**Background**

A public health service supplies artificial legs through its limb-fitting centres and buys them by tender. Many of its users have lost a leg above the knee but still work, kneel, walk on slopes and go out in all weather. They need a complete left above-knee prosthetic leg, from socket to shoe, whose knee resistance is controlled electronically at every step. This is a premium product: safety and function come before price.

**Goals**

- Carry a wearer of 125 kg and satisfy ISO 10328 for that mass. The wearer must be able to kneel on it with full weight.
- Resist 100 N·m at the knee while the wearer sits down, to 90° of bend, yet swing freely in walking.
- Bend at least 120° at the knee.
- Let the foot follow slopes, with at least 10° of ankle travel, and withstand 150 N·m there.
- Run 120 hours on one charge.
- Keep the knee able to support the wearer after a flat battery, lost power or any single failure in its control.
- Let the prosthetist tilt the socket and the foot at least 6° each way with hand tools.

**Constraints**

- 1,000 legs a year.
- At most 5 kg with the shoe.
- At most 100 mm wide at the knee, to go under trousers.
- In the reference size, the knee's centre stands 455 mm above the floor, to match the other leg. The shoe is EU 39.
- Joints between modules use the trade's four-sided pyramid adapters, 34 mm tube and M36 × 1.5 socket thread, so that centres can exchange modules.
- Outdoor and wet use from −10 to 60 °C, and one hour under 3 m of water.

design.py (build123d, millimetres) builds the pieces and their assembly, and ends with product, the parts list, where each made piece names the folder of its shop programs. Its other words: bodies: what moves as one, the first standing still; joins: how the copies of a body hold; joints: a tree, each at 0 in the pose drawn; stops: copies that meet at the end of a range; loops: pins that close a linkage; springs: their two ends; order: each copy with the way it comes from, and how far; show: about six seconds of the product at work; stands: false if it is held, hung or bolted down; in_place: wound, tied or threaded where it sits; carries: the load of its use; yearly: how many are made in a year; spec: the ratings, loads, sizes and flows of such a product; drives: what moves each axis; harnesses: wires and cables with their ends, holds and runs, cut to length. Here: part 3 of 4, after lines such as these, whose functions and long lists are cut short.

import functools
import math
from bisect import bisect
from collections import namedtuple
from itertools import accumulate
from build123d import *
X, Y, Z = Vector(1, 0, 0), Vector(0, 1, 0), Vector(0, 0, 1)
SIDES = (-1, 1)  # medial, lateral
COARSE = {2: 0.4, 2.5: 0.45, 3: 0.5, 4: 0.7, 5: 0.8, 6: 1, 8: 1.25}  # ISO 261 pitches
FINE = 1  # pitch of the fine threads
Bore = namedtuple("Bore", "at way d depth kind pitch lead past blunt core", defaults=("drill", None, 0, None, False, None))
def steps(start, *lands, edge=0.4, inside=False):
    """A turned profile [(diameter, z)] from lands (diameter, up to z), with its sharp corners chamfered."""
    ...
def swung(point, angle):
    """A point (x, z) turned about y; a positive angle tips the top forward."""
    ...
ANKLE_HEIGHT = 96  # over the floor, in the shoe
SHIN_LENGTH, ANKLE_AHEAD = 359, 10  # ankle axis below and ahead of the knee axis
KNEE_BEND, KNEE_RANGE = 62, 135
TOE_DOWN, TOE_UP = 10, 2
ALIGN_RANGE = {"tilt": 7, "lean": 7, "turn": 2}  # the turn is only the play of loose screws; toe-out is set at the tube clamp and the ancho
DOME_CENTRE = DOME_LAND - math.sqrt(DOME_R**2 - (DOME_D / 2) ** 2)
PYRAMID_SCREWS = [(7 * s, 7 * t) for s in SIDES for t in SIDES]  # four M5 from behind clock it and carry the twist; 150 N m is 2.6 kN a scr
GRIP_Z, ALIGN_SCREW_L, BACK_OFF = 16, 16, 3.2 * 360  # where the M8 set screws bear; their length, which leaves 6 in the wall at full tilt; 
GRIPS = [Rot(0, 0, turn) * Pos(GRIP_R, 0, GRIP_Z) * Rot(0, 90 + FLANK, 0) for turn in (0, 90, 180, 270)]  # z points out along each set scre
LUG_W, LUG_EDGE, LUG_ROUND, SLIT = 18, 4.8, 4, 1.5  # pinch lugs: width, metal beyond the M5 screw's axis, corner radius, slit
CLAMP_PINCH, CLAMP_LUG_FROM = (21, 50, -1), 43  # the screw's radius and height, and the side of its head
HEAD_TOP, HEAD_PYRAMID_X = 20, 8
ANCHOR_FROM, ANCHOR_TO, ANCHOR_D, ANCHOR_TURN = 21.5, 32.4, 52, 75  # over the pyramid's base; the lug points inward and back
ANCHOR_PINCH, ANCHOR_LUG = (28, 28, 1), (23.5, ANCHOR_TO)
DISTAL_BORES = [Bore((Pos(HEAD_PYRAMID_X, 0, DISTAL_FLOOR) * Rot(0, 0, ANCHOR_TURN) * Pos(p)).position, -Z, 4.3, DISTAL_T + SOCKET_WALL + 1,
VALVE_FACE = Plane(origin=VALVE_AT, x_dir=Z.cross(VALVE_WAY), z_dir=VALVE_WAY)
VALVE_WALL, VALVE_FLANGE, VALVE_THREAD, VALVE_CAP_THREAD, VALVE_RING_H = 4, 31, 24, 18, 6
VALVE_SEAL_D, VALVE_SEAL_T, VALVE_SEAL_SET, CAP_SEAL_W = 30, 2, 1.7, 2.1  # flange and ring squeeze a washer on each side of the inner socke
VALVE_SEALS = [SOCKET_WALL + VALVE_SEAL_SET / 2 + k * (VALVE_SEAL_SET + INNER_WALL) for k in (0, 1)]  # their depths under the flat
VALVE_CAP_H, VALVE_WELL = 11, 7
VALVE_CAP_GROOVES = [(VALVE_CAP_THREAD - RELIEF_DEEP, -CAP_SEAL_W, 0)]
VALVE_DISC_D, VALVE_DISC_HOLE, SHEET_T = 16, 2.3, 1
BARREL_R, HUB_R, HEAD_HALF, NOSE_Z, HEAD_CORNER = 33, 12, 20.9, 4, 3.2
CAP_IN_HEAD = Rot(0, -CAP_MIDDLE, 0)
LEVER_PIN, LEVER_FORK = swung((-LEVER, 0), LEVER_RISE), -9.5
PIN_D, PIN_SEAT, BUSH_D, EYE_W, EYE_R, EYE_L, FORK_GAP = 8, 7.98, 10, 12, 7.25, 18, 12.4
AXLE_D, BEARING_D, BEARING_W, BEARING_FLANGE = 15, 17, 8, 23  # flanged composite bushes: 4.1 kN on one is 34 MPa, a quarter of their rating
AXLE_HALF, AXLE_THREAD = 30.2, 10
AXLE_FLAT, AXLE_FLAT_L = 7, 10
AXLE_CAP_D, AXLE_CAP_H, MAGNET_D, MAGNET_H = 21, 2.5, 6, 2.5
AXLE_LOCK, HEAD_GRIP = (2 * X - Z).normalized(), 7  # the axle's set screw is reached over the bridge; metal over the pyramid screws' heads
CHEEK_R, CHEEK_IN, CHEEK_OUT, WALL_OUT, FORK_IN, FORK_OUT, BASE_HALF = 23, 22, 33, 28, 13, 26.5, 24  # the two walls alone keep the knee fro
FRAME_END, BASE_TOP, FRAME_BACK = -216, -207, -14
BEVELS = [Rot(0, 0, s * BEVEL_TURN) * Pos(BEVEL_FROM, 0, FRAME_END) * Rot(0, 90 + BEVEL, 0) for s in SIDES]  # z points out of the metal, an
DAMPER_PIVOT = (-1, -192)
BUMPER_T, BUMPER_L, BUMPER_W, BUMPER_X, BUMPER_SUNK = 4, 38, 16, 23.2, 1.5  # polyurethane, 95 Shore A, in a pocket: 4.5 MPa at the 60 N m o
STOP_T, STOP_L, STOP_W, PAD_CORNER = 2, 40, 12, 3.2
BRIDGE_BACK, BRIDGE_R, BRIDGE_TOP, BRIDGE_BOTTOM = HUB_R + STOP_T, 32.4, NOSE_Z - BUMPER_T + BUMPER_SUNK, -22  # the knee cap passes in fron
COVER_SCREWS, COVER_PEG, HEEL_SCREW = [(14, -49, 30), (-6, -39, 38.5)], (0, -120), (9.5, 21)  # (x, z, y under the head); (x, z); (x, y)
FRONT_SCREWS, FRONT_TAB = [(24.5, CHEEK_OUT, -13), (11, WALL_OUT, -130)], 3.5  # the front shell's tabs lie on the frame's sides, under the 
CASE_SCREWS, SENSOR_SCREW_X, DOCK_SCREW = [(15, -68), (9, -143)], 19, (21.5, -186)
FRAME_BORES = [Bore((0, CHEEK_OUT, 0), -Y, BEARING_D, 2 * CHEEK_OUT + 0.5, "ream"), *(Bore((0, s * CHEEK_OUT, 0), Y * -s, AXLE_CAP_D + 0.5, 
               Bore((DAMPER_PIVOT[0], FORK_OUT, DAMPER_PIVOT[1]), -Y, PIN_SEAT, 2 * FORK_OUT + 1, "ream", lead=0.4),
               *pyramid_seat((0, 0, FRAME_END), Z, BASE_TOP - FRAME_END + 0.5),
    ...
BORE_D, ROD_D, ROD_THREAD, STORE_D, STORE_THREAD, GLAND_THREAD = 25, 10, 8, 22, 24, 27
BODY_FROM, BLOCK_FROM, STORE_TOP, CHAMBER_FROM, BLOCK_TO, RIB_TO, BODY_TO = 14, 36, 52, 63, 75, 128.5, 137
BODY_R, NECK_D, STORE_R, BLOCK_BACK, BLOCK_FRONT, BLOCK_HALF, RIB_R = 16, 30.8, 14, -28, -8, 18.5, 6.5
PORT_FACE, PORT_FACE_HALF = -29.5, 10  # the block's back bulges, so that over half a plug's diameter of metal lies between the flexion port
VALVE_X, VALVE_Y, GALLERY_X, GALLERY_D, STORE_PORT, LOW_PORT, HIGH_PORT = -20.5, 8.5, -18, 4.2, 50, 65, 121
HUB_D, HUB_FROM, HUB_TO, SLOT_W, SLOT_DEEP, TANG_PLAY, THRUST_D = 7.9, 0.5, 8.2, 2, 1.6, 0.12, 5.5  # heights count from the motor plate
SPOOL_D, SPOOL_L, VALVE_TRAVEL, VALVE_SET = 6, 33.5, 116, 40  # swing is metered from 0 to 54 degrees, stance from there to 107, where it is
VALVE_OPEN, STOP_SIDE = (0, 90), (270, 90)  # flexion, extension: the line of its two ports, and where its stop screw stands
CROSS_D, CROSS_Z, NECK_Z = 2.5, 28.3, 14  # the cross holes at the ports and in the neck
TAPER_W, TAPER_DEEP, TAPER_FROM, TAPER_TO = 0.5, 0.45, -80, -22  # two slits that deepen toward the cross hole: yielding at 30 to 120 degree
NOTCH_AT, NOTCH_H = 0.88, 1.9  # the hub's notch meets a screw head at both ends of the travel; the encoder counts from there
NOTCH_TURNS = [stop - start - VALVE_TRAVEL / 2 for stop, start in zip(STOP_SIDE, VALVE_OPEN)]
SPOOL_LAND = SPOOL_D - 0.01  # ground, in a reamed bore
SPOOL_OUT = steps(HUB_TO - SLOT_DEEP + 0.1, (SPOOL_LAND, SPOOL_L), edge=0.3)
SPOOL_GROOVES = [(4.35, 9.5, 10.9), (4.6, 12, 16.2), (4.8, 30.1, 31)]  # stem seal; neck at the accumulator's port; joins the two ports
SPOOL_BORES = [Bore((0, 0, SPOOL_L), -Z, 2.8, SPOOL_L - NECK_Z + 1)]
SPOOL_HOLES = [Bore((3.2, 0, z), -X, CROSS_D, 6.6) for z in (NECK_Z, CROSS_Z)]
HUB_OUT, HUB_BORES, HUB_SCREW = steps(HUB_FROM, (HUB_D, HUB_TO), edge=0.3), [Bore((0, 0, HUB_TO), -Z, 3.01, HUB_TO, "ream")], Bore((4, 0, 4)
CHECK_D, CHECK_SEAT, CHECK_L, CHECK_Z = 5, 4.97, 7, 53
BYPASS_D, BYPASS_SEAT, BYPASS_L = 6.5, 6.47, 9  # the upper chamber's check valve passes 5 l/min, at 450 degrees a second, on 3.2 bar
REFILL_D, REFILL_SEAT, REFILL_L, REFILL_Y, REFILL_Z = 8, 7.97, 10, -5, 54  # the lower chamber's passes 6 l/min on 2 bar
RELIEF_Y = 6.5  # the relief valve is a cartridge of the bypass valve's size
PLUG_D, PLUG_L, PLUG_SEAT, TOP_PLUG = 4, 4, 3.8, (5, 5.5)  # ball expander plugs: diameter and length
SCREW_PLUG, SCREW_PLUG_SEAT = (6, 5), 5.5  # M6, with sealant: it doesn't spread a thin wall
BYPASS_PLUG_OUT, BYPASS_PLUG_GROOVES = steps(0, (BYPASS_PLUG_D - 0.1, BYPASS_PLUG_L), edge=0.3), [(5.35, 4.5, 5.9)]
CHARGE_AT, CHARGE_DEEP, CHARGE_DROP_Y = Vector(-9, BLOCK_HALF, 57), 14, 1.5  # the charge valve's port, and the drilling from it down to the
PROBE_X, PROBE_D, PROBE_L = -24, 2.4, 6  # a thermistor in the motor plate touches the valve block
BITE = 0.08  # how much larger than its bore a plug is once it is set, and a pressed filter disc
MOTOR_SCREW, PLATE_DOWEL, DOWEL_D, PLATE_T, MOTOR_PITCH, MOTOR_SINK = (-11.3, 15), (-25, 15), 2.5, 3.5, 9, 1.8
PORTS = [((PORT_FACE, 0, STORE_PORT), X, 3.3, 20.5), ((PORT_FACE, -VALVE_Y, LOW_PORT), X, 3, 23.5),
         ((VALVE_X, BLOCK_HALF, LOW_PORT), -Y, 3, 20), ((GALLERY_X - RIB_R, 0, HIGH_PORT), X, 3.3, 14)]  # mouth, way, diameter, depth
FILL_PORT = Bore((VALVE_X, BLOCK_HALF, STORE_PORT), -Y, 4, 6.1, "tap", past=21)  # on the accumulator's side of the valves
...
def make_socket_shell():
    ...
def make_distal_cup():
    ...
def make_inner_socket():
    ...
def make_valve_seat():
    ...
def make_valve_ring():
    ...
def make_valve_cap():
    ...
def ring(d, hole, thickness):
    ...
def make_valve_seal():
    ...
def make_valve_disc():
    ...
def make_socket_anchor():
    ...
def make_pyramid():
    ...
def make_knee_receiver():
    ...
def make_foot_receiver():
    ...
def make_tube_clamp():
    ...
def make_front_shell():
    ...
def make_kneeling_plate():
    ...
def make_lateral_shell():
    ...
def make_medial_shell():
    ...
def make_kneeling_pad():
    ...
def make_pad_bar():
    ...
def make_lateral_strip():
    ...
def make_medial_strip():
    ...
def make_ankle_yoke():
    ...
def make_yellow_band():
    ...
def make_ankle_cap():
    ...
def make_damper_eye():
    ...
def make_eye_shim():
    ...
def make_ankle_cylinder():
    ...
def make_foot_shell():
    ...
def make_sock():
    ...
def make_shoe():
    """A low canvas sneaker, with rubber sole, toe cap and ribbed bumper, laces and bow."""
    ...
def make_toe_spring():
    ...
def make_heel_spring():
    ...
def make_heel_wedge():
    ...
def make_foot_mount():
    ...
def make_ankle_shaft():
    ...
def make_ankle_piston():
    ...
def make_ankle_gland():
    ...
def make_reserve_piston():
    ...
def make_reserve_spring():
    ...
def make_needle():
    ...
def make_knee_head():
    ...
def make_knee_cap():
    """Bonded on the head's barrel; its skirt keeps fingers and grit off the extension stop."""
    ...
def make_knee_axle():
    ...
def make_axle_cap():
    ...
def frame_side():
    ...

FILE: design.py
def make_frame():
    both = lambda side: outline([*side, *((-c[0], *c[1:]) for c in side[::-1])])
    front_view = [(BASE_HALF, FRAME_END), (FORK_OUT, -199, 20), (FORK_OUT, -185.5, 20), (WALL_OUT, -178, 10), (WALL_OUT, -28, 10), (CHEEK_OUT, -21, 4), (CHEEK_OUT, 30)]
    window = [(FORK_IN, BASE_TOP + 4), (FORK_IN, -185.5, 2), (CHEEK_IN, -179, 9.5), (CHEEK_IN, BRIDGE_BOTTOM, 4.2)]
    with BuildPart() as frame:
        prism(frame_side(), "y", -CHEEK_OUT, CHEEK_OUT)
        prism(both(front_view), "x", -40, 40, Mode.INTERSECT)
        prism(both(window), "x", -40, 40, Mode.SUBTRACT)
        prism(rectangle(-15.5, 15.5, BASE_TOP, BASE_TOP + 9, 4.2), "x", -40, 40, Mode.SUBTRACT)  # room for the pyramid's screws
        prism(rectangle(*GAUGE_X, GAUGE_Z - WINDOW_H / 2, GAUGE_Z + WINDOW_H / 2, WINDOW_R), "y", -CHEEK_OUT, CHEEK_OUT, Mode.SUBTRACT)  # the load cell's windows
        prism(rectangle(-CHEEK_IN, CHEEK_IN, -60, 40), "x", -40, BRIDGE_BACK, Mode.SUBTRACT)  # room for the head, behind the bridge
        prism(rectangle(-CHEEK_IN, CHEEK_IN, BRIDGE_TOP, 40, 2.6), "x", 0, 40, Mode.SUBTRACT)  # and above it
        prism(Pos(BUMPER_X, 0) * rectangle(-BUMPER_W / 2, BUMPER_W / 2, -BUMPER_L / 2, BUMPER_L / 2, PAD_CORNER), "z", NOSE_Z - BUMPER_T, NOSE_Z, Mode.SUBTRACT)  # the bumper's pocket
        for bevel in BEVELS:
            split(bisect_by=Plane(bevel), keep=Keep.BOTTOM)  # rear corners of the base
        drill(FRAME_BORES)
    return frame.part


def rubber_pad(length, width, thickness):
    with BuildPart() as pad:
        with BuildSketch():
            RectangleRounded(width, length, PAD_CORNER)
        extrude(amount=thickness)
    return pad.part


def make_extension_bumper():
    return rubber_pad(BUMPER_L - 0.2, BUMPER_W - 0.2, BUMPER_T)


def make_flexion_stop():
    return rubber_pad(STOP_L, STOP_W, STOP_T)


# ---- Knee damper
def make_knee_cylinder():
    corner, back, half = 5, BLOCK_BACK + 5, BLOCK_HALF - 5
    with BuildPart() as cylinder:
        post((0, 0, BODY_FROM), Z, 2 * STORE_R, BLOCK_FROM - BODY_FROM)
        prism(belt((0, 0, BODY_R), (BLOCK_FRONT - 2, half, corner), (back, half, corner), *((PORT_FACE + corner, -s * PORT_FACE_HALF, corner) for s in SIDES),
                   (back, -half, corner), (BLOCK_FRONT - 2, -half, corner)), "z", BLOCK_FROM, BLOCK_TO)
        prism(belt((0, 0, BODY_R), (GALLERY_X, 0, RIB_R)), "z", BLOCK_TO, RIB_TO)
        post((0, 0, RIB_TO), Z, NECK_D, BODY_TO - RIB_TO)
        drill(CYLINDER_BORES + CYLINDER_PORTS)
    return cylinder.part


def make_base_cap():
    with BuildPart() as cap:
        turned(BASE_CAP_OUT, grooves=BASE_CAP_GROOVES)
        with BuildSketch(Plane.XY.offset(BASE_CAP_FLANGE)):
            Circle(2 * STORE_R)
            Rectangle(2 * TANG, 2 * TANG_HALF, mode=Mode.SUBTRACT)
        extrude(amount=-BASE_CAP_FLANGE - TANG, mode=Mode.SUBTRACT)
        drill(SPRING_POCKET + BASE_CAP_HOLES)
    return cap.part


def make_clocking_shim():
    return ring(2 * STORE_R, STORE_THREAD + 0.2, SHIM_T)


def make_accumulator_piston():
    with BuildPart() as piston:
        turned(STORE_PISTON_OUT, grooves=STORE_PISTON_GROOVES)
        drill(STORE_PISTON_BORES)
    return piston.part


def make_accumulator_spring():
    return ring(SPRING_D, SPRING_D - 2 * SPRING_WIRE, SPRING_FITTED)


def make_knee_piston():
    with BuildPart() as piston:
        turned(PISTON_OUT, grooves=PISTON_GROOVES)
        drill(PISTON_BORES)
    return piston.part


def make_piston_rod():
    with BuildPart() as rod:
        turned(ROD_OUT, grooves=ROD_GROOVES)
    return rod.part


def make_rod_eye():
    with BuildPart() as eye:
        prism(belt((0, 0, EYE_R), (-5.5, 1 - EYE_L, 1), (5.5, 1 - EYE_L, 1)), "y", -EYE_W / 2, EYE_W / 2)
        drill(EYE_BORES)
    return eye.part


def make_knee_gland():
    with BuildPart() as gland:
        turned(GLAND_OUT, GLAND_IN, GLAND_GROOVES, GLAND_RECESSES)
        drill(GLAND_HOLES)
    return gland.part


def make_wiper_nut():
    with BuildPart() as nut:
        turned(WIPER_OUT, WIPER_IN, recesses=WIPER_RECESSES)
        drill(WIPER_HOLES)
    return nut.part


def taper_floor(turn):
    """Three points on the arc that is a metering slit's floor."""
    return [(Rot(0, 0, turn + TAPER_FROM + share * (TAPER_TO - TAPER_FROM)) * Pos(SPOOL_LAND / 2 - share * TAPER_DEEP, 0)).position for share in (-0.2, 0.4, 1)]


def valve_spool(notch_turn):
    """Two opposed ports press on it alike, so it turns freely under load. Oil enters by the cross hole or its slits, and leaves through the bore and the neck."""
    with BuildPart() as spool:
        turned(SPOOL_OUT, grooves=SPOOL_GROOVES)
        for turn in (0, 180):
            start, middle, end = taper_floor(turn)
            with BuildSketch() as slit:
                with BuildLine():
                    ThreePointArc(start, middle, end)
                    Polyline(end, (Rot(0, 0, 25) * Pos(end * 1.6)).position, middle * 2, start * 2, start)
                make_face()
            prism(slit.sketch, "z", CROSS_Z - TAPER_W / 2, CROSS_Z + TAPER_W / 2, Mode.SUBTRACT)
            prism(Rot(0, 0, notch_turn + turn) * rectangle((SLOT_W - TANG_PLAY) / 2, SPOOL_D, -SPOOL_D, SPOOL_D), "z", 0, HUB_TO, Mode.SUBTRACT)  # leaves the tang
        drill(SPOOL_BORES + SPOOL_HOLES)
    return spool.part


def make_rotary_valve():
    return valve_spool(NOTCH_TURNS[0])


def make_extension_rotary_valve():
    return valve_spool(NOTCH_TURNS[1])


def make_valve_hub():
    with BuildPart() as hub:
        turned(HUB_OUT)
        prism(rectangle(NOTCH_AT, HUB_D, -HUB_D, HUB_D), "z", 0, NOTCH_H, Mode.SUBTRACT)
        prism(rectangle(-SLOT_W / 2, SLOT_W / 2, -HUB_D, HUB_D), "z", HUB_TO - SLOT_DEEP, HUB_TO, Mode.SUBTRACT)
        drill([*HUB_BORES, HUB_SCREW])
    return hub.part


def make_bypass_plug():
    with BuildPart() as plug:
        turned(BYPASS_PLUG_OUT, grooves=BYPASS_PLUG_GROOVES)
    return plug.part


def motor_flange():
    with BuildSketch() as sketch:
        add(outline([(BLOCK_BACK, -BLOCK_HALF, 5), (BLOCK_FRONT, -BLOCK_HALF, 3), (BLOCK_FRONT, BLOCK_HALF, 3), (BLOCK_BACK, BLOCK_HALF, 5)]))
        Circle(STORE_R + 0.15, mode=Mode.SUBTRACT)
    return sketch.sketch


def make_motor_plate():
    with BuildPart() as plate:
        prism(motor_flange(), "z", -PLATE_T, 0)
        drill(PLATE_BORES)
    return plate.part


def can_form(share):
    """The motors' room, and so great a share of the wall round it."""
    x, y, wall = 5.4, VALVE_Y + 6.5, share * CAN_WALL
    plan = rectangle(VALVE_X - x - wall, VALVE_X + x + wall, -y - wall, y + wall, 0.6 + wall)
    return tapered(plan, "z", 0, -CAN_DEEP - share * CAN_FLOOR) - Solid.make_cylinder(30, 15, Plane(origin=LOOM_MOUTH - LOOM_WAY * (1 - share) * LOOM_WALL, z_dir=LOOM_WAY))


def can_moulding():
    with BuildPart() as can:
        prism(motor_flange(), "z", -CAN_EAR, 0)
        add(can_form(1))
        add(can_form(0), mode=Mode.SUBTRACT)
        drill([Bore((MOTOR_SCREW[0], s * MOTOR_SCREW[1], 0), -Z, 3.4, CAN_EAR, "flat") for s in SIDES])
    return can.part


def make_motor_housing():
    with BuildPart() as housing:
        add(can_moulding())
        drill(LOOM_BORE)
    return housing.part


# ---- Electronics
def case_room(start=CASE_END - CASE_L, more=0):
    return rectangle(CASE_RIM - CASE_W / 2 - more, CASE_W / 2 - CASE_RIM + more, start - more, more - CASE_END, 1 + more)


def lid_ears():
    inward = lambda x, y: (x - math.copysign(1.5, x), y) if abs(x) == LID_SIDE else (x, y - math.copysign(1.5, y + CASE_L / 2))
    return [belt((x, y, LID_BOSS / 2), (*inward(x, y), LID_BOSS / 2)) for x, y in LID_SCREWS]


def insert_holes():
    places = [(CASE_IN_SHIN.inverse() * Pos(x, 0, z)).position for x, z in CASE_SCREWS]
    return [Bore(place + X * s * CHEEK_IN, X * -s, 4, CASE_LUG + 0.1, "flat") for s in SIDES for place in places]


def notch(place, half, reach):
    """An open notch across the wall; its ends have draft."""
    return place * (zone(notch_outline(half, CASE_H), "z", -CASE_END, CASE_END) & tapered(rectangle(-10, 10, -reach, reach), "y", -half - 1, CASE_H, -DRAFT))


def make_electronics_case():
    """It parts at the level of its floor, and has draft both ways from there."""
    top, seat = CASE_H + GASKET_SET, LEAD_HOLE / 2 + GROMMET_WALL - GROMMET_SQUEEZE
    with BuildPart() as case:
        prism(case_room(more=CASE_RIM), "z", 0, CASE_FLOOR)
        add(tapered(case_room(more=CASE_RIM), "z", CASE_FLOOR, CASE_H))
        for x, y, z in (hole.at for hole in insert_holes()):  # lugs that reach back along the frame's walls
            lug_side = outline([(y - 4.8, z - 4.5, 4), (y + 4.8, z - 4.5, 4), (y + 5.1, CASE_FLOOR), (y - 5.1, CASE_FLOOR)])
            inner = x - math.copysign(CASE_LUG, x)
            add(zone(lug_side, "x", inner, x) & tapered(rectangle(inner, 2 * x, y - 10, y + 10), "z", CASE_FLOOR, z - 5))
        for ear in lid_ears():
            add(tapered(ear, "z", CASE_FLOOR, top))
        prism(case_room(more=CASE_RIM - 0.15), "z", CASE_H, top, Mode.SUBTRACT)
        add(round_ended(tapered(case_room(), "z", CASE_H, CASE_FLOOR), -Z, 0.7), mode=Mode.SUBTRACT)
        for x, y in BOARD_SCREWS:
            post((x, BOARD_Y + y, BOARD_Z), -Z, 4.4, 6.5)
        drill([*insert_holes(), *(Bore((x, BOARD_Y + y, BOARD_Z), -Z, 1.7, 5.5, "flat") for x, y in BOARD_SCREWS), *(Bore((x, y, top), -Z, 1.7, 6, "flat") for x, y in LID_SCREWS)])
        add(tapered(Pos(0, LOOM_NOTCH.position.Y) * rectangle(-4.5, 4.5, -GROMMET_T / 2 - 1.1, GROMMET_T / 2 + 1.1), "z", CASE_FLOOR, CASE_H))  # lips on both sides keep the moving loom's grommet
        for half, end in ((2, CASE_END - CASE_RIM - CASE_L), (3.5, 1.5 - CASE_L - TIE_TAB)):
            prism(rectangle(-half, half, -CASE_L - TIE_TAB, end), "z", CASE_FLOOR, LEAD_Z - LOOM_HOLE / 2 - 0.1)
        for hollow in (notch(LOOM_NOTCH, LOOM_HOLE / 2, GROMMET_T), notch(LOOM_NOTCH, seat, GROMMET_T / 2), *(notch(place, seat, 2) for place in LEAD_NOTCHES)):
            add(hollow, mode=Mode.SUBTRACT)
    return case.part


def notch_outline(half, top):
    return outline([(-half, -half, half - 0.3), (half, -half, half - 0.3), (half, top), (-half, top)])


def grommet(hole):
    with BuildPart() as block:
        prism(notch_outline(LEAD_HOLE / 2 + GROMMET_WALL, CASE_H - LEAD_Z), "z", 0, GROMMET_T)
        post((0, 0, 0), Z, hole, GROMMET_T, Mode.SUBTRACT)
    return block.part


def make_lead_grommet():
    return grommet(LEAD_HOLE)


def make_loom_grommet():
    """The loom's wires are etched and lie loose in it, so that the potting wets each one."""
    return grommet(LOOM_HOLE - 0.2)


def make_case_gasket():
    with BuildPart() as gasket:
        prism(case_room(more=GASKET_W), "z", 0, GASKET_T)
        prism(case_room(), "z", 0, GASKET_T, Mode.SUBTRACT)
    return gasket.part


def lid_dome(share):
    """The room under the lid, higher over the cell, and so great a share of the wall round it."""
    base, cell_end, roof = CASE_H + GASKET_SET, -CASE_END - CELL_L - 2, 1.3 * (1 - share)
    low, high = (round_ended(tapered(case_room(start, share - 0.5), "z", base, top - roof), Z, 0.4 + 0.6 * share) for start, top in ((CASE_END - CASE_L, LID_LOW), (cell_end, LID_HIGH)))
    return low + high


def make_case_lid():
    base = CASE_H + GASKET_SET
    with BuildPart() as lid:
        prism(case_room(more=CASE_RIM), "z", base, base + LID_T)
        for ear in lid_ears():
            prism(ear, "z", base, base + LID_T)
        add(lid_dome(1))
        add(lid_dome(0), mode=Mode.SUBTRACT)
        drill([*(Bore((x, y, base), Z, BOARD_HOLE, LID_T, "flat") for x, y in LID_SCREWS), Bore((BEEPER[0], BOARD_Y + BEEPER[1], LID_LOW), -Z, 3, 2, "flat")])
    return lid.part


def make_main_board():
    with BuildPart() as board:
        with BuildSketch():
            Rectangle(BOARD_W, BOARD_L)
            with Locations(*BOARD_SCREWS):
                Circle(BOARD_HOLE / 2, mode=Mode.SUBTRACT)
        extrude(amount=BOARD_T)
    return board.part


def make_angle_encoder_board():
    with BuildPart() as board:
        Cylinder(SENSOR_D / 2, SENSOR_T, align=ON_BASE)
    return board.part


def make_sensor_cap():
    """It stands on the lateral cheek and holds the angle board, which reads the axle's magnet through its floor; potting shuts it behind the board."""
    with BuildPart() as cap:
        prism(belt((-SENSOR_SCREW_X, 0, 3.5), (0, -3, 12.5), (SENSOR_SCREW_X, 0, 3.5), (0, 3, 12.5)) - circle(SENSOR_D), "z", 0, 2)
        turned([(SENSOR_CAP_D, 0), (SENSOR_CAP_D - 0.2, SENSOR_CAP_H - 0.6), (SENSOR_CAP_D - 1.4, SENSOR_CAP_H)],
               [(0, 0), (0, 0.9), (SENSOR_D - 3, 0.9), (SENSOR_D - 2, 1.4, 0.5), (SENSOR_D - 1.9, SENSOR_GAP), (SENSOR_D + 0.3, SENSOR_GAP), (SENSOR_D + 0.38, SENSOR_CAP_H)])
        prism(rectangle(-1.5, 1.5, 0, SENSOR_D) & circle(SENSOR_D + 0.3), "z", 0.9, SENSOR_GAP, Mode.SUBTRACT)  # the lead passes the board's ledge
        drill([*SENSOR_LEAD_HOLE, *(Bore((s * SENSOR_SCREW_X, 0, 0), Z, 3.4, 2, "flat") for s in SIDES)])
    return cap.part


def bracket_hat(share):
    """The room inside the coil bracket, and so great a share of its wall; its sides lean, as the mould shuts beside them."""
    wall = share * DOCK_WALL
    lean = (FRAME_BACK - DOCK_BACK + DOCK_WALL) * math.tan(math.radians(DOCK_LEAN))
    side = [(FRAME_BACK, DOCK_IN + wall + lean), (DOCK_BACK - wall, DOCK_IN + wall, 3 + wall)]
    return outline([*side, *((c[0], -c[1], *c[2:]) for c in side[::-1])])


def make_coil_bracket():
    with BuildPart() as bracket:
        prism(bracket_hat(1) + rectangle(FRAME_BACK - 2, FRAME_BACK, -25, 25) - bracket_hat(0), "z", DOCK_FROM - 1, DOCK_TO + 1)
        add(tapered(rectangle(-30, 30, DOCK_FROM, DOCK_TO), "x", FRAME_BACK, COIL_FACE), mode=Mode.INTERSECT)
        add(tapered(Pos(0, COIL_Z) * circle(PEDESTAL_D), "x", DOCK_BACK, COIL_FACE + COIL_T))
        drill([Bore((COIL_FACE, 0, COIL_Z), X, MAGNET_D + 0.2, DOCK_MAGNET_H, "flat"), *(Bore((FRAME_BACK, s * DOCK_SCREW[0], DOCK_SCREW[1]), -X, 3.4, 2, "flat") for s in SIDES)])
    return bracket.part


# ---- Bought parts
def hex_socket(across, top, depth):
    with BuildSketch(Plane.XY.offset(top)) as sketch:
        RegularPolygon(across / 2, 6, major_radius=False)
    extrude(sketch.sketch, amount=-depth, mode=Mode.SUBTRACT)


@functools.cache
def screw(d, length, head, key):
    """A shank below z = 0 under a head profile, with its socket."""
    with BuildPart() as part:
        turned([(0.8 * d, -length), (d, 0.1 * d - length), *head])
        hex_socket(key, head[-1][1], 0.55 * key)
    return part.part


def cap_screw(d, length):  # ISO 4762
    across, key = {1.6: (3, 1.5), 3: (5.5, 2.5), 5: (8.5, 4), 8: (13, 6)}[d]
    return screw(d, length, ((d, 0), (across, 0), (across, 0.9 * d), (across - 0.2 * d, d)), key)


def sunk_screw(d, length):  # ISO 10642
    return screw(d, length, ((d, -0.62 * d), (2.24 * d, 0)), {4: 2.5, 6: 4}[d])


def set_screw(d, length):  # ISO 4026
    return screw(d, length, ((d, 0),), {2: 0.9, 4: 2, 6: 3, 8: 4}[d])


def button_screw(length=8, d=3):  # ISO 7380
    across, high, key = {3: (5.7, 1.65, 2), 4: (7.6, 2.2, 2.5)}[d]
    return screw(d, length, ((d, 0), (across, 0), (across, 0.25), (1.3 * key, high, d)), key)


def lock_nut():  # ISO 10511 M6
    with BuildPart() as nut:
        with BuildSketch():
            RegularPolygon(5, 6, major_radius=False)
        extrude(amount=5.2)
        post((0, 0, 0), Z, 9.4, 7)
        post((0, 0, 0), Z, 6, 7, Mode.SUBTRACT)
    return nut.part

@functools.cache
def expander(d, length):
    """A ribbed sleeve that stands on z = 0; the ball that is pressed into it spreads it into the wall."""
    with BuildPart() as plug:
        turned(steps(0, (d + BITE, length), edge=0.1))
        post((0, 0, length), -Z, 0.7 * d, 0.3 * d, Mode.SUBTRACT)
        with Locations((0, 0, length - 0.45 * d)):
            Sphere(0.4 * d)
    return plug.part


def tapping_screw(length):
    return screw(2.2, length, ((2.2, 0), (4.2, 0), (4.2, 1.05), (2.8, 1.8)), 1.5)


@functools.cache
def o_ring(bore, cord):
    with BuildPart() as seal:
        Torus((bore + cord) / 2, cord / 2)
    return seal.part


def dowel(length, d=PIN_D):
    with BuildPart() as pin:
        turned(steps(0, (d, length), edge=0.075 * d))
    return pin.part


def bush(bore, start, *lands):
    with BuildPart() as sleeve:
        turned(steps(start, *lands, edge=0.2), steps(start, (bore + 0.04, lands[-1][1]), edge=0.3, inside=True))
    return sleeve.part


def u_cup(d, h):
    """A rod seal whose lips point to +z."""
    with BuildPart() as seal:
        a, b = ROD_D / 2, d / 2
        w = (b - a) / 8
        revolve(Plane.XZ * outline([(a + 0.2, 0), (b - 0.2, 0), (b + 0.2, h - 1), (b - w, h), (b - 2.4 * w, h), (a + 4 * w, h / 2), (a + 2.4 * w, h), (a + w, h), (a - 0.2, h - 1)]), Axis.Z)
    return seal.part


def glide_ring(bore):
    with BuildPart() as seal:
        a, b = (bore - GLIDE_DEEP) / 2 - 0.25, bore / 2 + 0.15
        revolve(Plane.XZ * outline([(a, -0.85, 0.8), (b, -0.85, 0.3), (b, 0.85, 0.3), (a, 0.85, 0.8)]), Axis.Z)
    return seal.part


@functools.cache
def check_valve(d, length):
    """Oil passes toward +z."""
    with BuildPart() as cartridge:
        turned(steps(0, (d, length), edge=0.3), [(0.44 * d, 0), (0.44 * d, 0.3 * d), (0.8 * d, 0.48 * d), (0.8 * d, length - 1), (0.52 * d, length - 1), (0.52 * d, length)])
        with Locations((0, 0, 0.48 * d)):
            Sphere(0.31 * d)  # the ball on its seat
    return cartridge.part


def make_valve_motor():
    """N20 gear motor with encoder; the gearbox's front lies on z = 0."""
    with BuildPart() as motor:
        Box(12, 10, 9, align=HANGING)
        Cylinder(2, 0.8, align=ON_BASE)
        with BuildSketch(Plane.XY.offset(-9)):
            Circle(6)
            Rectangle(13, 10, mode=Mode.INTERSECT)
        extrude(amount=-15)
        post((0, 0, -24), -Z, 5, 5)
        prism(rectangle(-6, 6, -5, 5), "z", -27, -26)  # encoder board
        post((0, 0, -29), -Z, 7.6, 3)  # its magnet
        drill([Bore((0, 0, 0.8), -Z, 3.06, 5.3, "flat"), *(Bore((s * MOTOR_PITCH / 2, 0, 0), -Z, 1.6, 2, "flat") for s in SIDES)])
    return motor.part


def make_motor_shaft():
    with BuildPart() as shaft:
        post((0, 0, -4.5), Z, 3, 14.5)
        prism(rectangle(1, 2, -2, 2), "z", 1, 10, Mode.SUBTRACT)
    return shaft.part


def make_cell():
    with BuildPart() as cell:
        prism(rectangle(-CELL_W / 2, CELL_W / 2, 0, CELL_T, 3), "y", -CELL_L, 0)
    return cell.part


def make_strain_gauge():
    with BuildPart() as gauge:
        Box(GAUGE_L, GAUGE_W, GAUGE_T, align=ON_BASE)
    return gauge.part


def make_insert():
    with BuildPart() as insert:
        turned([(4, -4), (4, 0)], [(3, -4), (3, 0)])
    return insert.part


def disc(d, height):
    with BuildPart() as part:
        Cylinder(d / 2, height, align=ON_BASE)
    return part.part


# ---- Where the links stand
def strut(frame, start, end):
    """The frame of a damper that points from one pin (x, z) to another."""
    return frame * Pos(start[0], 0, start[1]) * Rot(0, math.degrees(math.atan2(end[0] - start[0], end[1] - start[1])), 0)


def facing(at, way):
    return Plane(origin=at, z_dir=way).location


def sideways(side, x, y, z):
    """On the medial (-1) or lateral (1) side, with z pointing outward."""
    return Pos(x, side * y, z) * Rot(-90 * side, 0, 0)


def up(z):
    return Pos(0, 0, z)


def in_groove(groove):
    return up((groove[1] + groove[2]) / 2)


def spot(frame, x=0, y=0, z=0):
    return list((frame * Pos(x, y, z)).position)


def way(frame, direction=Z):
    return list((frame * Pos(direction)).position - frame.position)


FLIP = Rot(180, 0, 0)
FOOT = up(ANKLE_HEIGHT)
YOKE = FOOT * Rot(0, -TOE_DOWN, 0)
SHIN = YOKE * Pos(-ANKLE_AHEAD, 0, SHIN_LENGTH)
HEAD = SHIN * Rot(0, -KNEE_BEND, 0)
PYRAMIDS = FOOT_PYRAMID, SHIN_PYRAMID, HEAD_PYRAMID = YOKE * Pos(-ANKLE_AHEAD, 0, YOKE_TOP), SHIN * up(FRAME_END) * FLIP, HEAD * Pos(HEAD_PYRAMID_X, 0, HEAD_TOP)
ANCHOR = HEAD_PYRAMID * Rot(0, 0, ANCHOR_TURN)
VALVE = HEAD * VALVE_FACE.location
DAMPER = strut(SHIN, DAMPER_PIVOT, swung(LEVER_PIN, -KNEE_BEND))
DAMPER_L, DAMPER_LONG, DAMPER_SHORT = math.dist(DAMPER_PIVOT, swung(LEVER_PIN, -KNEE_BEND)), math.dist(DAMPER_PIVOT, LEVER_PIN), math.dist(DAMPER_PIVOT, swung(LEVER_PIN, -KNEE_RANGE))
ROD, GLAND, PLATE = DAMPER * up(DAMPER_L - EYE_L - ROD_L), DAMPER * up(BODY_TO), DAMPER * up(BLOCK_FROM)
STORE_RATIO = (ROD_D / STORE_D) ** 2  # the accumulator takes the oil that the rod displaces
STORE_Z = round(STORE_EMPTY - (DAMPER_LONG - DAMPER_L) * STORE_RATIO, 1)
SPRING_FITTED = STORE_Z + STORE_PISTON_WELL - SPRING_SEAT
MOTORS = [PLATE * Pos(VALVE_X, s * VALVE_Y, -PLATE_T) for s in SIDES]  # flexion, extension
SPOOLS = [motor * up(PLATE_T) * Rot(0, 0, start + VALVE_SET) for motor, start in zip(MOTORS, VALVE_OPEN)]
HUBS = [spool * Rot(0, 0, turn) for spool, turn in zip(SPOOLS, NOTCH_TURNS)]
BYPASS, PROBE = PLATE * Pos(GALLERY_X, 0, 0), PLATE * Pos(PROBE_X, 0, 0) * FLIP
POT = strut(FOOT, swung(TOP_PIN, -TOE_DOWN), HEEL_PIN) * Rot(0, 0, 180)
POT_GLAND, POT_EYE = POT * up(POT_TO), POT * up(POT_ROD_END + EYE_L)
NEEDLES = [POT * sideways(s, WING_X, WING_HALF, NEEDLE_Z) for s in SIDES]
RESERVE = POT * Pos(*RESERVE_AT, RESERVE_Z)
CHECKS = [POT * Pos(WING_X, -WING_Y, POT_CHECK_Z), POT * Pos(WING_X, WING_Y, POT_CHECK_Z + CHECK_L) * FLIP]
CHARGES = [POT * Pos(*RESERVE_AT, POT_FROM), DAMPER * facing(CHARGE_AT, -Y)]  # z points inward
CASE_IN_SHIN = Pos(CASE_AT[0], 0, CASE_AT[1]) * Rot(0, CASE_LEAN, 0) * Plane.YZ.location
CASE = SHIN * CASE_IN_SHIN
SENSOR = SHIN * sideways(1, 0, CHEEK_OUT, 0)
COIL = SHIN * Pos(COIL_FACE + COIL_T, 0, COIL_Z) * Rot(0, -90, 0)
GAUGES = [SHIN * Plane((x, s * (CHEEK_IN + WALL_OUT) / 2, GAUGE_Z), Z, X * -t).location for s in SIDES for x, t in zip(GAUGE_X, SIDES)]  # heel and toe, medial then lateral

if __name__ == "__main__":
    pyramid, rod_eye, pin_bush, plug = make_pyramid(), make_rod_eye(), bush(PIN_D, 0, (BUSH_D, EYE_W)), expander(PLUG_D, PLUG_L)
    screw_plug = up(SCREW_PLUG[1] - SCREW_PLUG_SEAT) * set_screw(*SCREW_PLUG)
    assembly = Compound(children=[
        Location() * make_shoe(),  # Shoe-1
        Location() * make_foot_shell(),  # Foot shell-1
        Location() * make_sock(),  # Sock-1
        Location() * make_heel_spring(),  # Heel spring-1
        Location() * make_toe_spring(),  # Toe spring-1
        Pos(WEDGE_X - WEDGE_L / 2, 0, WEDGE_Z) * Rot(0, 90, 0) * make_heel_wedge(),  # Heel wedge-1
        *[Pos(SOLE_BOLT[0], s * SOLE_BOLT[1], SPRING_FLOOR) * FLIP * sunk_screw(6, 18) for s in SIDES],  # Sole bolt
        *[Pos(SOLE_BOLT[0], s * SOLE_BOLT[1], SPRING_FLOOR + HEEL_T + TOE_TIP) * lock_nut() for s in SIDES],  # Sole nut
        FOOT * make_foot_mount(),  # Foot mount-1
        *[FOOT * Pos(MOUNT_BOLT[0], s * MOUNT_BOLT[1], MOUNT_SOLE - TOE_T) * FLIP * cap_screw(8, 20) for s in SIDES],  # Mount bolt
        *[FOOT * sideways(s, 0, MOUNT_HALF, 0) * bush(SHAFT_D, -11, (SHAFT_BUSH_D, 0), (20, 1)) for s in SIDES],  # Ankle bush
        FOOT * sideways(1, HEEL_PIN[0], -18, HEEL_PIN[1]) * dowel(36),  # Heel pin-1
        YOKE * make_ankle_yoke(),  # Ankle yoke-1
        YOKE * sideways(1, 0, 0, 0) * make_ankle_shaft(),  # Ankle shaft-1
        *[YOKE * sideways(s, 0, YOKE_HALF, 0) * make_ankle_cap() for s in SIDES],  # Ankle cap
        YOKE * sideways(1, TOP_PIN[0], -20, TOP_PIN[1]) * dowel(40),  # Damper pin-1
        FOOT_PYRAMID * Rot(0, 0, BAND_TURN) * make_yellow_band(),  # Yellow band-1
        POT * make_ankle_cylinder(),  # Ankle cylinder-1
        POT * make_damper_eye(),  # Damper eye-1
        POT * up(POT_FROM) * make_eye_shim(),  # Eye shim-1
        POT * make_ankle_piston(),  # Ankle piston-1
        POT_GLAND * make_ankle_gland(),  # Ankle gland-1
        POT_GLAND * up(-POT_NOSE) * bush(ROD_D, 0, (GUIDE_D, POT_GUIDE_L)),  # Ankle guide bush-1
        *[place * u_cup(POT_SEAL_D, POT_SEAL_H) for place in (POT * up(POT_EYE_END), POT_GLAND * up(POT_GLAND_RECESSES[0][2]) * FLIP)],  # Ankle rod seal
        POT * in_groove(POT_ROD_GROOVES[0]) * glide_ring(STORE_D),  # Ankle piston seal-1
        RESERVE * make_reserve_piston(),  # Reserve piston-1
        RESERVE * in_groove(RESERVE_GROOVES[0]) * o_ring(6, 1),  # Reserve seal-1
        RESERVE * up(RESERVE_H) * make_reserve_spring(),  # Reserve spring-1
        RESERVE * up(RESERVE_H + RESERVE_FITTED) * disc(RESERVE_D + BITE, BREATHER_T),  # Breather-1
        *[place * make_needle() for place in NEEDLES],  # Needle
        *[place * pyramid for place in PYRAMIDS],  # Pyramid
        *[FOOT_PYRAMID * Pos(x, y, YOKE_POCKET - YOKE_TOP) * FLIP * cap_screw(5, 18) for x, y in PYRAMID_SCREWS],  # Yoke screw
        *[SHIN * Pos(x, y, BASE_TOP) * cap_screw(5, 12) for x, y in PYRAMID_SCREWS],  # Frame screw
        *[HEAD_PYRAMID * Pos(x, y, -HEAD_GRIP) * FLIP * cap_screw(5, 10) for x, y in PYRAMID_SCREWS],  # Head screw
        *[place * grip * up(ALIGN_SCREW_L) * set_screw(8, ALIGN_SCREW_L) for place in (FOOT_PYRAMID, HEAD_PYRAMID, SHIN_PYRAMID) for grip in GRIPS],  # Alignment screw
        FOOT_PYRAMID * make_foot_receiver(),  # Foot receiver-1
        SHIN_PYRAMID * make_tube_clamp(),  # Tube clamp-1
        *[place * sideways(s, -r, LUG_W / 2, z) * cap_screw(5, 18) for place, (r, z, s) in ((SHIN_PYRAMID, CLAMP_PINCH), (ANCHOR, ANCHOR_PINCH))],  # Pinch screw
        SHIN * make_frame(),  # Frame-1
        SHIN * Pos(BUMPER_X, 0, NOSE_Z - BUMPER_T) * make_extension_bumper(),  # Extension bumper-1
        SHIN * Pos(BRIDGE_BACK, 0, BRIDGE_BOTTOM + STOP_W / 2) * Rot(0, -90, 0) * make_flexion_stop(),  # Flexion stop-1
        *[SHIN * sideways(s, 0, CHEEK_IN, 0) * FLIP * bush(AXLE_D, -BEARING_W, (BEARING_D, 0), (BEARING_FLANGE, 1)) for s in SIDES],  # Knee bush
        SHIN * sideways(1, DAMPER_PIVOT[0], -25, DAMPER_PIVOT[1]) * dowel(50),  # Base pin-1
        HEAD * make_knee_head(),  # Knee head-1
        HEAD * Plane((0, 0, 0), AXLE_LOCK, Y).location * make_knee_axle(),  # Knee axle-1
        *[HEAD * sideways(s, 0, AXLE_HALF, 0) * make_axle_cap() for s in SIDES],  # Axle cap
        HEAD * CAP_IN_HEAD * make_knee_cap(),  # Knee cap-1
        HEAD * sideways(1, 0, AXLE_HALF + AXLE_CAP_H - MAGNET_H, 0) * disc(MAGNET_D, MAGNET_H),  # Encoder magnet-1
        HEAD * sideways(1, LEVER_PIN[0], -20, LEVER_PIN[1]) * dowel(40),  # Damper pin-2
        HEAD * facing(AXLE_LOCK * (AXLE_FLAT + 4), AXLE_LOCK) * set_screw(4, 4),  # Lock screw-1
        DAMPER * make_knee_cylinder(),  # Knee cylinder-1
        DAMPER * make_base_cap(),  # Base cap-1
        DAMPER * up(BODY_FROM - SHIM_T) * make_clocking_shim(),  # Clocking shim-1
        DAMPER * up(STORE_Z) * make_accumulator_piston(),  # Accumulator piston-1
        DAMPER * up(SPRING_SEAT) * make_accumulator_spring(),  # Accumulator spring-1
        ROD * make_piston_rod(),  # Piston rod-1
        ROD * up(-PISTON_H) * make_knee_piston(),  # Knee piston-1
        GLAND * make_knee_gland(),  # Knee gland-1
        GLAND * up(GLAND_NOSE) * bush(ROD_D, 0, (GUIDE_D, GUIDE_L)),  # Guide bush-1
        GLAND * up(CUP_TO) * FLIP * u_cup(CUP_SEAL_D, CUP_SEAL_H),  # Rod seal-1
        GLAND * up(CUP_TO) * make_wiper_nut(),  # Wiper nut-1
        *[place * rod_eye for place in (POT_EYE, DAMPER * up(DAMPER_L))],  # Rod eye
        *[place * sideways(1, 0, -EYE_W / 2, 0) * pin_bush for place in (POT_EYE, DAMPER * up(DAMPER_L), POT)],  # Pin bush
        *[DAMPER * sideways(s, 0, FORK_IN - 0.3 - EYE_W, 0) * pin_bush for s in SIDES],  # Pin bush
        ROD * up(-PISTON_H) * in_groove(PISTON_GROOVES[0]) * glide_ring(BORE_D),  # Knee piston seal-1
        GLAND * in_groove(GLAND_GROOVES[0]) * o_ring(21, 2),  # Large bore seal-1
        *[place * o_ring(18, 2) for place in (POT_GLAND * in_groove(POT_GLAND_GROOVES[0]), DAMPER * up(STORE_Z) * in_groove(STORE_PISTON_GROOVES[0]))],  # Small bore seal
        *[place * o_ring(9.8, 1.5) for place in (POT_GLAND * in_groove(POT_GLAND_RECESSES[1]), GLAND * up(CUP_TO) * in_groove(WIPER_RECESSES[0]))],  # Rod ring
        *[place * in_groove(groove[0]) * o_ring(4, 1) for places, groove in ((NEEDLES, NEEDLE_GROOVES), (SPOOLS, SPOOL_GROOVES)) for place in places],  # Stem seal
        *[place * check_valve(CHECK_D, CHECK_L) for place in CHECKS],  # Check valve
        DAMPER * Pos(GALLERY_X, 0, CHECK_Z) * check_valve(BYPASS_D, BYPASS_L),  # Bypass valve-1
        DAMPER * Pos(0, REFILL_Y, REFILL_Z) * check_valve(REFILL_D, REFILL_L),  # Refill valve-1
        DAMPER * Pos(0, RELIEF_Y, REFILL_Z + BYPASS_L) * FLIP * check_valve(BYPASS_D, BYPASS_L),  # Relief valve-1
        *[place * up(deep - CHECK_L) * check_valve(CHECK_D, CHECK_L) for place, deep in zip(CHARGES, (POT_CHARGE_DEEP, CHARGE_DEEP))],  # Charge valve
        *[place * FLIP * screw_plug for place in CHARGES],  # Charge plug
        *[frame * facing(at, -inward) * up(-PLUG_SEAT) * plug for frame, ports in ((DAMPER, PORTS), (POT, POT_DRILLINGS)) for at, inward, _, _ in ports],  # Port plug
        *[POT * Pos(WING_X, s * WING_Y, BLEED_Z) * FLIP * button_screw(BLEED_L) for s in SIDES],  # Bleed screw
        DAMPER * facing(FILL_PORT.at, Y) * button_screw(5, 4),  # Fill plug-1
        DAMPER * Pos(GALLERY_X, 0, RIB_TO - TOP_PLUG[1]) * expander(*TOP_PLUG),  # Top plug-1
        BYPASS * make_bypass_plug(),  # Bypass plug-1
        BYPASS * in_groove(BYPASS_PLUG_GROOVES[0]) * o_ring(5, 1),  # Plug seal-1
        *[POT_GLAND * Pos(WING_X, s * WING_Y, 0) * screw_plug for s in SIDES],  # Gallery plug
        SPOOLS[0] * make_rotary_valve(),  # Rotary valve-1
        SPOOLS[1] * make_extension_rotary_valve(),  # Extension rotary valve-1
        *[PLATE * Pos(PLATE_DOWEL[0], s * PLATE_DOWEL[1], -3) * dowel(6, DOWEL_D) for s in SIDES],  # Plate dowel
        *[place * make_valve_hub() for place in HUBS],  # Valve hub
        *[place * ring(THRUST_D, 3.1, HUB_FROM) for place in HUBS],  # Thrust washer
        *[place * facing(HUB_SCREW.at, X) * set_screw(2, 3) for place in HUBS],  # Valve set screw
        *[place * Rot(0, 0, 90) * make_valve_motor() for place in MOTORS],  # Valve motor
        *[place * up(-PLATE_T) * make_motor_shaft() for place in HUBS],  # Motor shaft
        *[place * Pos(0, -s * MOTOR_PITCH / 2, PLATE_T - MOTOR_SINK) * cap_screw(1.6, 3) for place, s in zip(MOTORS, SIDES)],  # Motor screw
        *[place * Pos(0, s * MOTOR_PITCH / 2, PLATE_T) * cap_screw(1.6, 5) for place, s in zip(MOTORS, SIDES)],  # Valve stop screw
        PLATE * make_motor_plate(),  # Motor plate-1
        PROBE * disc(PROBE_D, PROBE_L),  # Oil thermistor-1
        PLATE * up(-PLATE_T) * make_motor_housing(),  # Motor housing-1
        *[PLATE * Pos(MOTOR_SCREW[0], s * MOTOR_SCREW[1], -PLATE_T - CAN_EAR) * FLIP * cap_screw(3, 10) for s in SIDES],  # Housing screw
        CASE * make_electronics_case(),  # Electronics case-1
        CASE * up(CASE_H - (GASKET_T - GASKET_SET) / 2) * make_case_gasket(),  # Case gasket-1
        CASE * make_case_lid(),  # Case lid-1
        CASE * Pos(BEEPER[0], BOARD_Y + BEEPER[1], LID_LOW) * disc(8, 0.3),  # Vent patch-1
        POT * facing((POT_FRONT, 0, TAIL_VENT), X) * disc(8, 0.3),  # Vent patch-2
        *[CASE * place * up(-GROMMET_T / 2) * make_lead_grommet() for place in LEAD_NOTCHES],  # Lead grommet
        CASE * LOOM_NOTCH * up(-GROMMET_T / 2) * make_loom_grommet(),  # Loom grommet-1
        *[CASE * Pos(x, y, CASE_H + GASKET_SET + LID_T) * tapping_screw(6.5) for x, y in LID_SCREWS],  # Lid screw
        CASE * Pos(0, -CASE_END - 1, CASE_FLOOR) * make_cell(),  # Cell-1
        CASE * Pos(0, BOARD_Y, BOARD_Z) * make_main_board(),  # Main board-1
        *[CASE * Pos(x, BOARD_Y + y, BOARD_Z + BOARD_T) * tapping_screw(6.5) for x, y in BOARD_SCREWS],  # Board screw
        *[SHIN * sideways(s, x, CHEEK_IN, z) * make_insert() for s in SIDES for x, z in CASE_SCREWS],  # Insert
        *[SHIN * sideways(s, x, WALL_OUT, z) * button_screw(10) for s in SIDES for x, z in CASE_SCREWS],  # Case screw
        SENSOR * make_sensor_cap(),  # Sensor cap-1
        SENSOR * up(SENSOR_GAP + SENSOR_T) * FLIP * make_angle_encoder_board(),  # Angle encoder board-1
        SENSOR * up(SENSOR_GAP + SENSOR_T) * disc(SENSOR_D + 0.3, SENSOR_CAP_H - SENSOR_GAP - SENSOR_T),  # Sensor potting-1
        *[SENSOR * Pos(s * SENSOR_SCREW_X, 0, 2) * button_screw() for s in SIDES],  # Sensor screw
        *[place * make_strain_gauge() for place in GAUGES],  # Strain gauge
        SHIN * make_coil_bracket(),  # Coil bracket-1
        COIL * ring(COIL_D, MAGNET_D + 0.5, COIL_T),  # Charging coil-1
        COIL * up(COIL_T - DOCK_MAGNET_H) * disc(MAGNET_D, DOCK_MAGNET_H),  # Charger magnet-1
        *[SHIN * facing((FRAME_BACK - 2, s * DOCK_SCREW[0], DOCK_SCREW[1]), -X) * button_screw() for s in SIDES],  # Bracket screw
        SHIN * make_front_shell(),  # Front shell-1
        SHIN * GUARD_IN_SHIN * make_kneeling_plate(),  # Kneeling plate-1
        SHIN * make_medial_shell(),  # Medial shell-1
        SHIN * make_lateral_shell(),  # Lateral shell-1
        SHIN * make_kneeling_pad(),  # Kneeling pad-1
        SHIN * make_pad_bar(),  # Pad bar-1
        SHIN * make_medial_strip(),  # Medial strip-1
        SHIN * make_lateral_strip(),  # Lateral strip-1
        *[SHIN * sideways(s, x, y, z) * button_screw() for s in SIDES for x, z, y in COVER_SCREWS[:1]],  # Recess screw
        *[SHIN * sideways(s, x, y, z) * button_screw(16) for s in SIDES for x, z, y in COVER_SCREWS[1:]],  # Side screw
        *[SHIN * sideways(s, x, y + FRONT_TAB, z) * button_screw() for s in SIDES for x, y, z in FRONT_SCREWS],  # Cover screw
        *[SHIN * Pos(HEEL_SCREW[0], s * HEEL_SCREW[1], FRAME_END - 2) * FLIP * button_screw() for s in SIDES],  # Cover screw
        HEAD_PYRAMID * make_knee_receiver(),  # Knee receiver-1
        ANCHOR * make_socket_anchor(),  # Socket anchor-1
        *[HEAD * Pos(hole.at) * sunk_screw(4, 16) for hole in DISTAL_BORES],  # Anchor screw
        HEAD * make_distal_cup(),  # Distal cup-1

        HEAD * make_socket_shell(),  # Socket shell-1
        HEAD * make_inner_socket(),  # Inner socket-1
        VALVE * make_valve_seat(),  # Valve seat-1
        *[VALVE * up(-deep - VALVE_SEAL_T / 2) * make_valve_seal() for deep in VALVE_SEALS],  # Valve seal
        VALVE * up(VALVE_RING_H) * in_groove(VALVE_CAP_GROOVES[0]) * o_ring(16, 1.5),  # Cap seal-1
        VALVE * make_valve_ring(),  # Valve ring-1
        VALVE * up(VALVE_RING_H) * make_valve_cap(),  # Valve cap-1
        VALVE * up(VALVE_RING_H + VALVE_WELL) * make_valve_disc(),  # Valve disc-1
        VALVE * up(VALVE_RING_H + VALVE_WELL + SHEET_T) * tapping_screw(6.5),  # Disc screw-1
    ])


# ---- The product
def made(name, material, finish, threads=(), **more):
    return {name: {"folder": name.lower().replace(" ", "_"), "material": material, "finish": finish, **({"threads": list(threads)} if threads else {}), **more}}


def unit(name, material, finish, grams, **more):
    return {"bought": name, "material": material, "finish": finish, "grams": grams, **more}


def stainless(size, finish="stainless steel", more=""):
    return {"bought": f"{size} A4{more}", "finish": finish}


def locked(size, finish="stainless steel"):
    return stainless(size, finish, ", thread lock")


def torqued(size):
    """Class 80, for the 7 N m of a clamp and the preload of a pyramid."""
    return stainless(size, more="-80, thread lock")


def hard_pin(length):
    return unit(f"hardened dowel pin {PIN_D} m6 x {length}, stainless steel C1, ISO 8734", "hardened stainless steel 420", "stainless steel", round(0.39 * length, 1))


def sealing_plug(d, length):
    return unit(f"ball expander sealing plug {d} x {length}, stainless, 450 bar", "stainless steel", "stainless steel", round(0.0055 * d * d * length, 1))


def thread(male, d, start, end, pitch=FINE):
    return {"male": male, "d": d, "pitch": pitch, "from": [0, 0, start], "to": [0, 0, end]}


def tapped(bores):
    return [{"male": False, "d": b.d, "pitch": thread_of(b)[0], "from": list(b.at), "to": list(Vector(b.at) + b.way * b.depth)} for b in bores if b.kind == "tap"]


def copies(name, *numbers):
    """copies("Pin", 3) is Pin-1 to Pin-3; copies("Pin", 2, 3) is Pin-2 and Pin-3."""
    return [f"{name}-{k}" for k in range(numbers[0] if len(numbers) > 1 else 1, numbers[-1] + 1)]


def one(*names):
    return [f"{name}-1" for name in names]


def put(what, frame=None, direction=Z, travel=30):
    return {"put": [what] if isinstance(what, str) else what, **({"from": way(frame, direction), "travel": travel} if frame is not None else {})}


def from_both_sides(name, frame, each=1, first=1, travel=30):
    return [put(copies(name, first + k * each, first + (k + 1) * each - 1), frame, Y * s, travel) for k, s in enumerate(SIDES)]


def from_inside(what):
    """It goes down the socket, and out to the valve's flat."""
    return {"put": [what], "path": [way(VALVE, -45 * Z), way(HEAD, 260 * Z)]}


def group(name, *work):
    return {"group": name, "steps": list(work)}


GRIP_SCREWS = [copies("Alignment screw", 4), copies("Alignment screw", 9, 12), copies("Alignment screw", 5, 8)]


def aligned(k):
    """The four set screws of pyramid k go in, at 10 N m."""
    return [put(copy, PYRAMIDS[k] * grip, travel=16) for copy, grip in zip(GRIP_SCREWS[k], GRIPS)]


def pivot(name, on, moves, frame, axis=Y, kind="hinge", **more):
    return {"name": name, "type": kind, "on": on, "moves": moves, "at": spot(frame), "axis": way(frame, axis), **more}


def alignment(k, name, on, moves, holder):
    """A pyramid in its receiver tilts both ways once the four set screws are backed off."""
    screws = [f"alignment screw {4 * k + i}" for i in range(1, 5)]
    return [pivot(name, on, moves, PYRAMIDS[k] * up(DOME_CENTRE), Z, "ball", range={axis: [-most, most] for axis, most in ALIGN_RANGE.items()}, after=dict.fromkeys(screws, BACK_OFF),
                  holds_by=[GRIP_SCREWS[k][0], f"Pyramid-{k + 1}"]),
            *(pivot(s, holder, s, PYRAMIDS[k] * grip, Z, "screw", pitch=COARSE[8], range=[0, BACK_OFF]) for s, grip in zip(screws, GRIPS))]


def pose(seconds, knee, ankle, flexion, extension):
    """The knee's bend, the ankle's lift from toe-down, and how far the valves are shut. The alignments stay locked."""
    store = (math.dist(DAMPER_PIVOT, swung(LEVER_PIN, -knee)) - DAMPER_L) * STORE_RATIO
    level = {f"{name} alignment.{axis}": 0 for name in ("foot", "shin", "socket") for axis in ALIGN_RANGE}
    return {"move": {"knee": knee - KNEE_BEND, "ankle": ankle, "accumulator": store, "flexion valve": flexion - VALVE_SET, "extension valve": extension - VALVE_SET, **level}, "seconds": seconds}


ALLOY, STAINLESS, HARD, FILLED, ACETAL = "aluminium 7075-T6", "stainless steel 316", "stainless steel 420", "PBT-GF30", "acetal (POM)"
BLACK, SLATE, WORLD = "#1b1d21 anodised", "#3a4143 plastic", Location()
MOTOR = "micro metal gear motor N20, 3 V, 100 rpm, encoder"
VALVES, VALVE_RANGE = ("flexion valve", "extension valve"), [-VALVE_SET, VALVE_TRAVEL - VALVE_SET]
SPOOL_COPIES = one("Rotary valve", "Extension rotary valve")
SETTINGS, NEEDLE_RANGE = ("toe-down needle", "toe-up needle"), [-360, 360]
LINED = "steel strip with bronze and PTFE lining"


def wires(ref, end, size="AWG32", first=0, count=None):
    """Wires from a socket of the main board to the pins of one end, in the same order."""
    nets = SOCKETS[ref][3].split()[first:count and first + count]
    spare = iter(("white", "green", "yellow", "blue"))
    colour = lambda net: {"GND": "black", "+3V3": "red", "VBAT": "red", "HALL_ON": "red"}.get(net) or next(spare)
    amps = lambda net: 0.9 if ref == "J1" and net != "NTC" else 0.3 if net.startswith("COIL") else 0.4 if net[-2:] in ("M1", "M2") else 0.01
    return [[net, f"board.{first + k}", f"{end}.{k}", f"{size} PTFE {colour(net)}", amps(net)] for k, net in enumerate(nets, 1)]


def bridge_wires(ref, side):
    """The supply loops on from the toe's half bridge to the heel's. The lateral halves are fed the other way round, so that a load drives a bridge's two midpoints apart."""
    *supply, signal = wires(ref, "toe", count=3)
    feeds = list(zip(supply, (1, 2) if side < 0 else (2, 1)))
    return [*([net, start, f"toe.{pin}", *wire] for (net, start, _, *wire), pin in feeds), signal, [SOCKETS[ref][3].split()[3], "board.4", "heel.3", "AWG32 PTFE green", 0.01],
            *([net, f"toe.{pin}", f"heel.{pin}", *wire] for (net, _, _, *wire), pin in feeds)]


def lead(copy, frame, at, out):
    return {"on": copy, "by": "lead", "at": spot(frame, *at), "out": way(frame, out)}


def bonded(copy, frame, at, along, **more):
    """A lead is potted with elastomer where it passes a grommet or a wall, and tacked down with it on a face"""
    return {"by": "glue", "on": copy, "at": spot(frame, *at), "along": way(frame, along), **more}


def potted(side, y):
    return bonded(f"Lead grommet-{2 + side + (y == LEAD_LOW)}", CASE, (side * (CASE_W - CASE_RIM) / 2, y, LEAD_Z), X * side)


def on_shin(*points):
    return [spot(SHIN, *p) for p in points]


def harness(name, ref, ends, holds, runs, cores, after="Charging coil-1"):
    plug = {"board": "Main board-1", "ref": ref, "after": "Charging coil-1", "fitted_in_place": bool(holds), "keyed": "each lead reaches only its own socket"}
    return {"name": name, "after": after, "ends": {"board": plug, **ends}, "holds": holds, "runs": runs, "wires": cores}


ON_WALL = WALL_OUT + 1
HARNESSES = [
    harness("Cell lead", "J1", {"cell": lead("Cell-1", CASE, (-12, -CASE_END - 1 - CELL_L, 8.8), -Y)}, {}, [["board", 19, "cell"]], wires("J1", "cell", "AWG28")),
    harness("Angle lead", "J3", {"encoder": {"board": "Angle encoder board-1", "ref": "J1", "out": way(SHIN, -Z), "after": "Angle encoder board-1"}},
            {"seal": potted(1, LEAD_HIGH), "wall": bonded("Frame-1", SHIN, (18, ON_WALL, -35), Z - X), "cap": bonded("Sensor cap-1", SENSOR, (0, 15, 2.1), -Y)},
            [["board", 15, "seal", 76, *on_shin((27, ON_WALL, -85), (26, ON_WALL, -46)), "wall", 32, *on_shin((4, 33, -27)), "cap", 7, "encoder"]], wires("J3", "encoder")),
    harness("Coil lead", "J6", {"coil": lead("Charging coil-1", COIL, (0, 1.2 - COIL_D / 2, 0), -Y - Z * 1.5)},
            {"seal": potted(-1, LEAD_HIGH), "wall": bonded("Frame-1", SHIN, (-2, -ON_WALL, -103), -X), "bracket": bonded("Coil bracket-1", SHIN, (-24, -DOCK_IN - DOCK_WALL - 1.15, -175), -X - Z)},
            [["board", 14, "seal", 38, *on_shin((22, -ON_WALL - 1, -99)), "wall", 85, *on_shin((-16, -ON_WALL - 1, -118), (-19.5, -24, -155)), "bracket", 21, *on_shin((-33.6, -17.4, -177)), "coil"]], wires("J6", "coil")),
    *(harness(f"{name} gauge lead", ref, {end: lead(f"Strain gauge-{k + 1}", GAUGES[k], (-2, 0, GAUGE_T), Z - X * 0.5) for k, end in enumerate(("heel", "toe"), s + 1)},
              {"seal": potted(s, LEAD_LOW), "wall": bonded("Frame-1", SHIN, (8, s * ON_WALL, -176), -X), "fork": {"at": spot(SHIN, 1, s * ON_WALL, -169), "along": way(SHIN), "body": "shin"}},
              [["board", 12, "seal", 22, *on_shin((19, s * (ON_WALL - 0.5), -173)), "wall", 11, "fork", 10, "heel"], ["fork", 10, "toe"]], bridge_wires(ref, s))
      for name, ref, s in (("Medial", "J4", -1), ("Lateral", "J5", 1))),
    harness("Motor loom", "J2", {**{name: lead(f"Valve motor-{k + 1}", MOTORS[k], (0, -SIDES[k] * 5.2, -27), -Z) for k, name in enumerate(("flexion", "extension"))},
                                 "oil": lead("Oil thermistor-1", PROBE, (0, 0, PROBE_L), Z)},
            {"seal": bonded("Loom grommet-1", CASE * LOOM_NOTCH, (0, 0, 0), Z, after="@case"),
             "tie": {"tie": "Electronics case-1", "at": spot(CASE, 0, -CASE_L - TIE_TAB / 2, LEAD_Z), "along": way(CASE, -Y), "after": "@case"},
             "can": bonded("Motor housing-1", PLATE * up(-PLATE_T), LOOM_MOUTH - LOOM_WAY * LOOM_WALL / 2, -LOOM_WAY, after="Motor housing-1"),
             "fork": {"at": spot(PLATE * up(-PLATE_T), *(LOOM_MOUTH - LOOM_WAY * 3.5)), "along": way(PLATE, -LOOM_WAY)}},
            [["board", 11, "seal", 7.5, "tie", 61, *on_shin((17, 0, -197), (0, 0, -203.5)), "can", 2.3, "fork", 10, "flexion"], ["fork", 10, "extension"], ["fork", 35, "oil"]],  # it passes under the pin on which the damper swings 8 degrees
            wires("J2", "flexion", count=6) + wires("J2", "extension", first=6, count=6) + wires("J2", "oil", first=12, count=2), after="@valve drive"),
]
product = {
    "name": "Above-knee prosthetic leg with microprocessor hydraulic knee",
    "yearly": 1000,
    "pieces": {
        **made("Socket shell", "copolyester", "#8f99a3 plastic"), **made("Inner socket", "LDPE", "#e6e4dc plastic"),
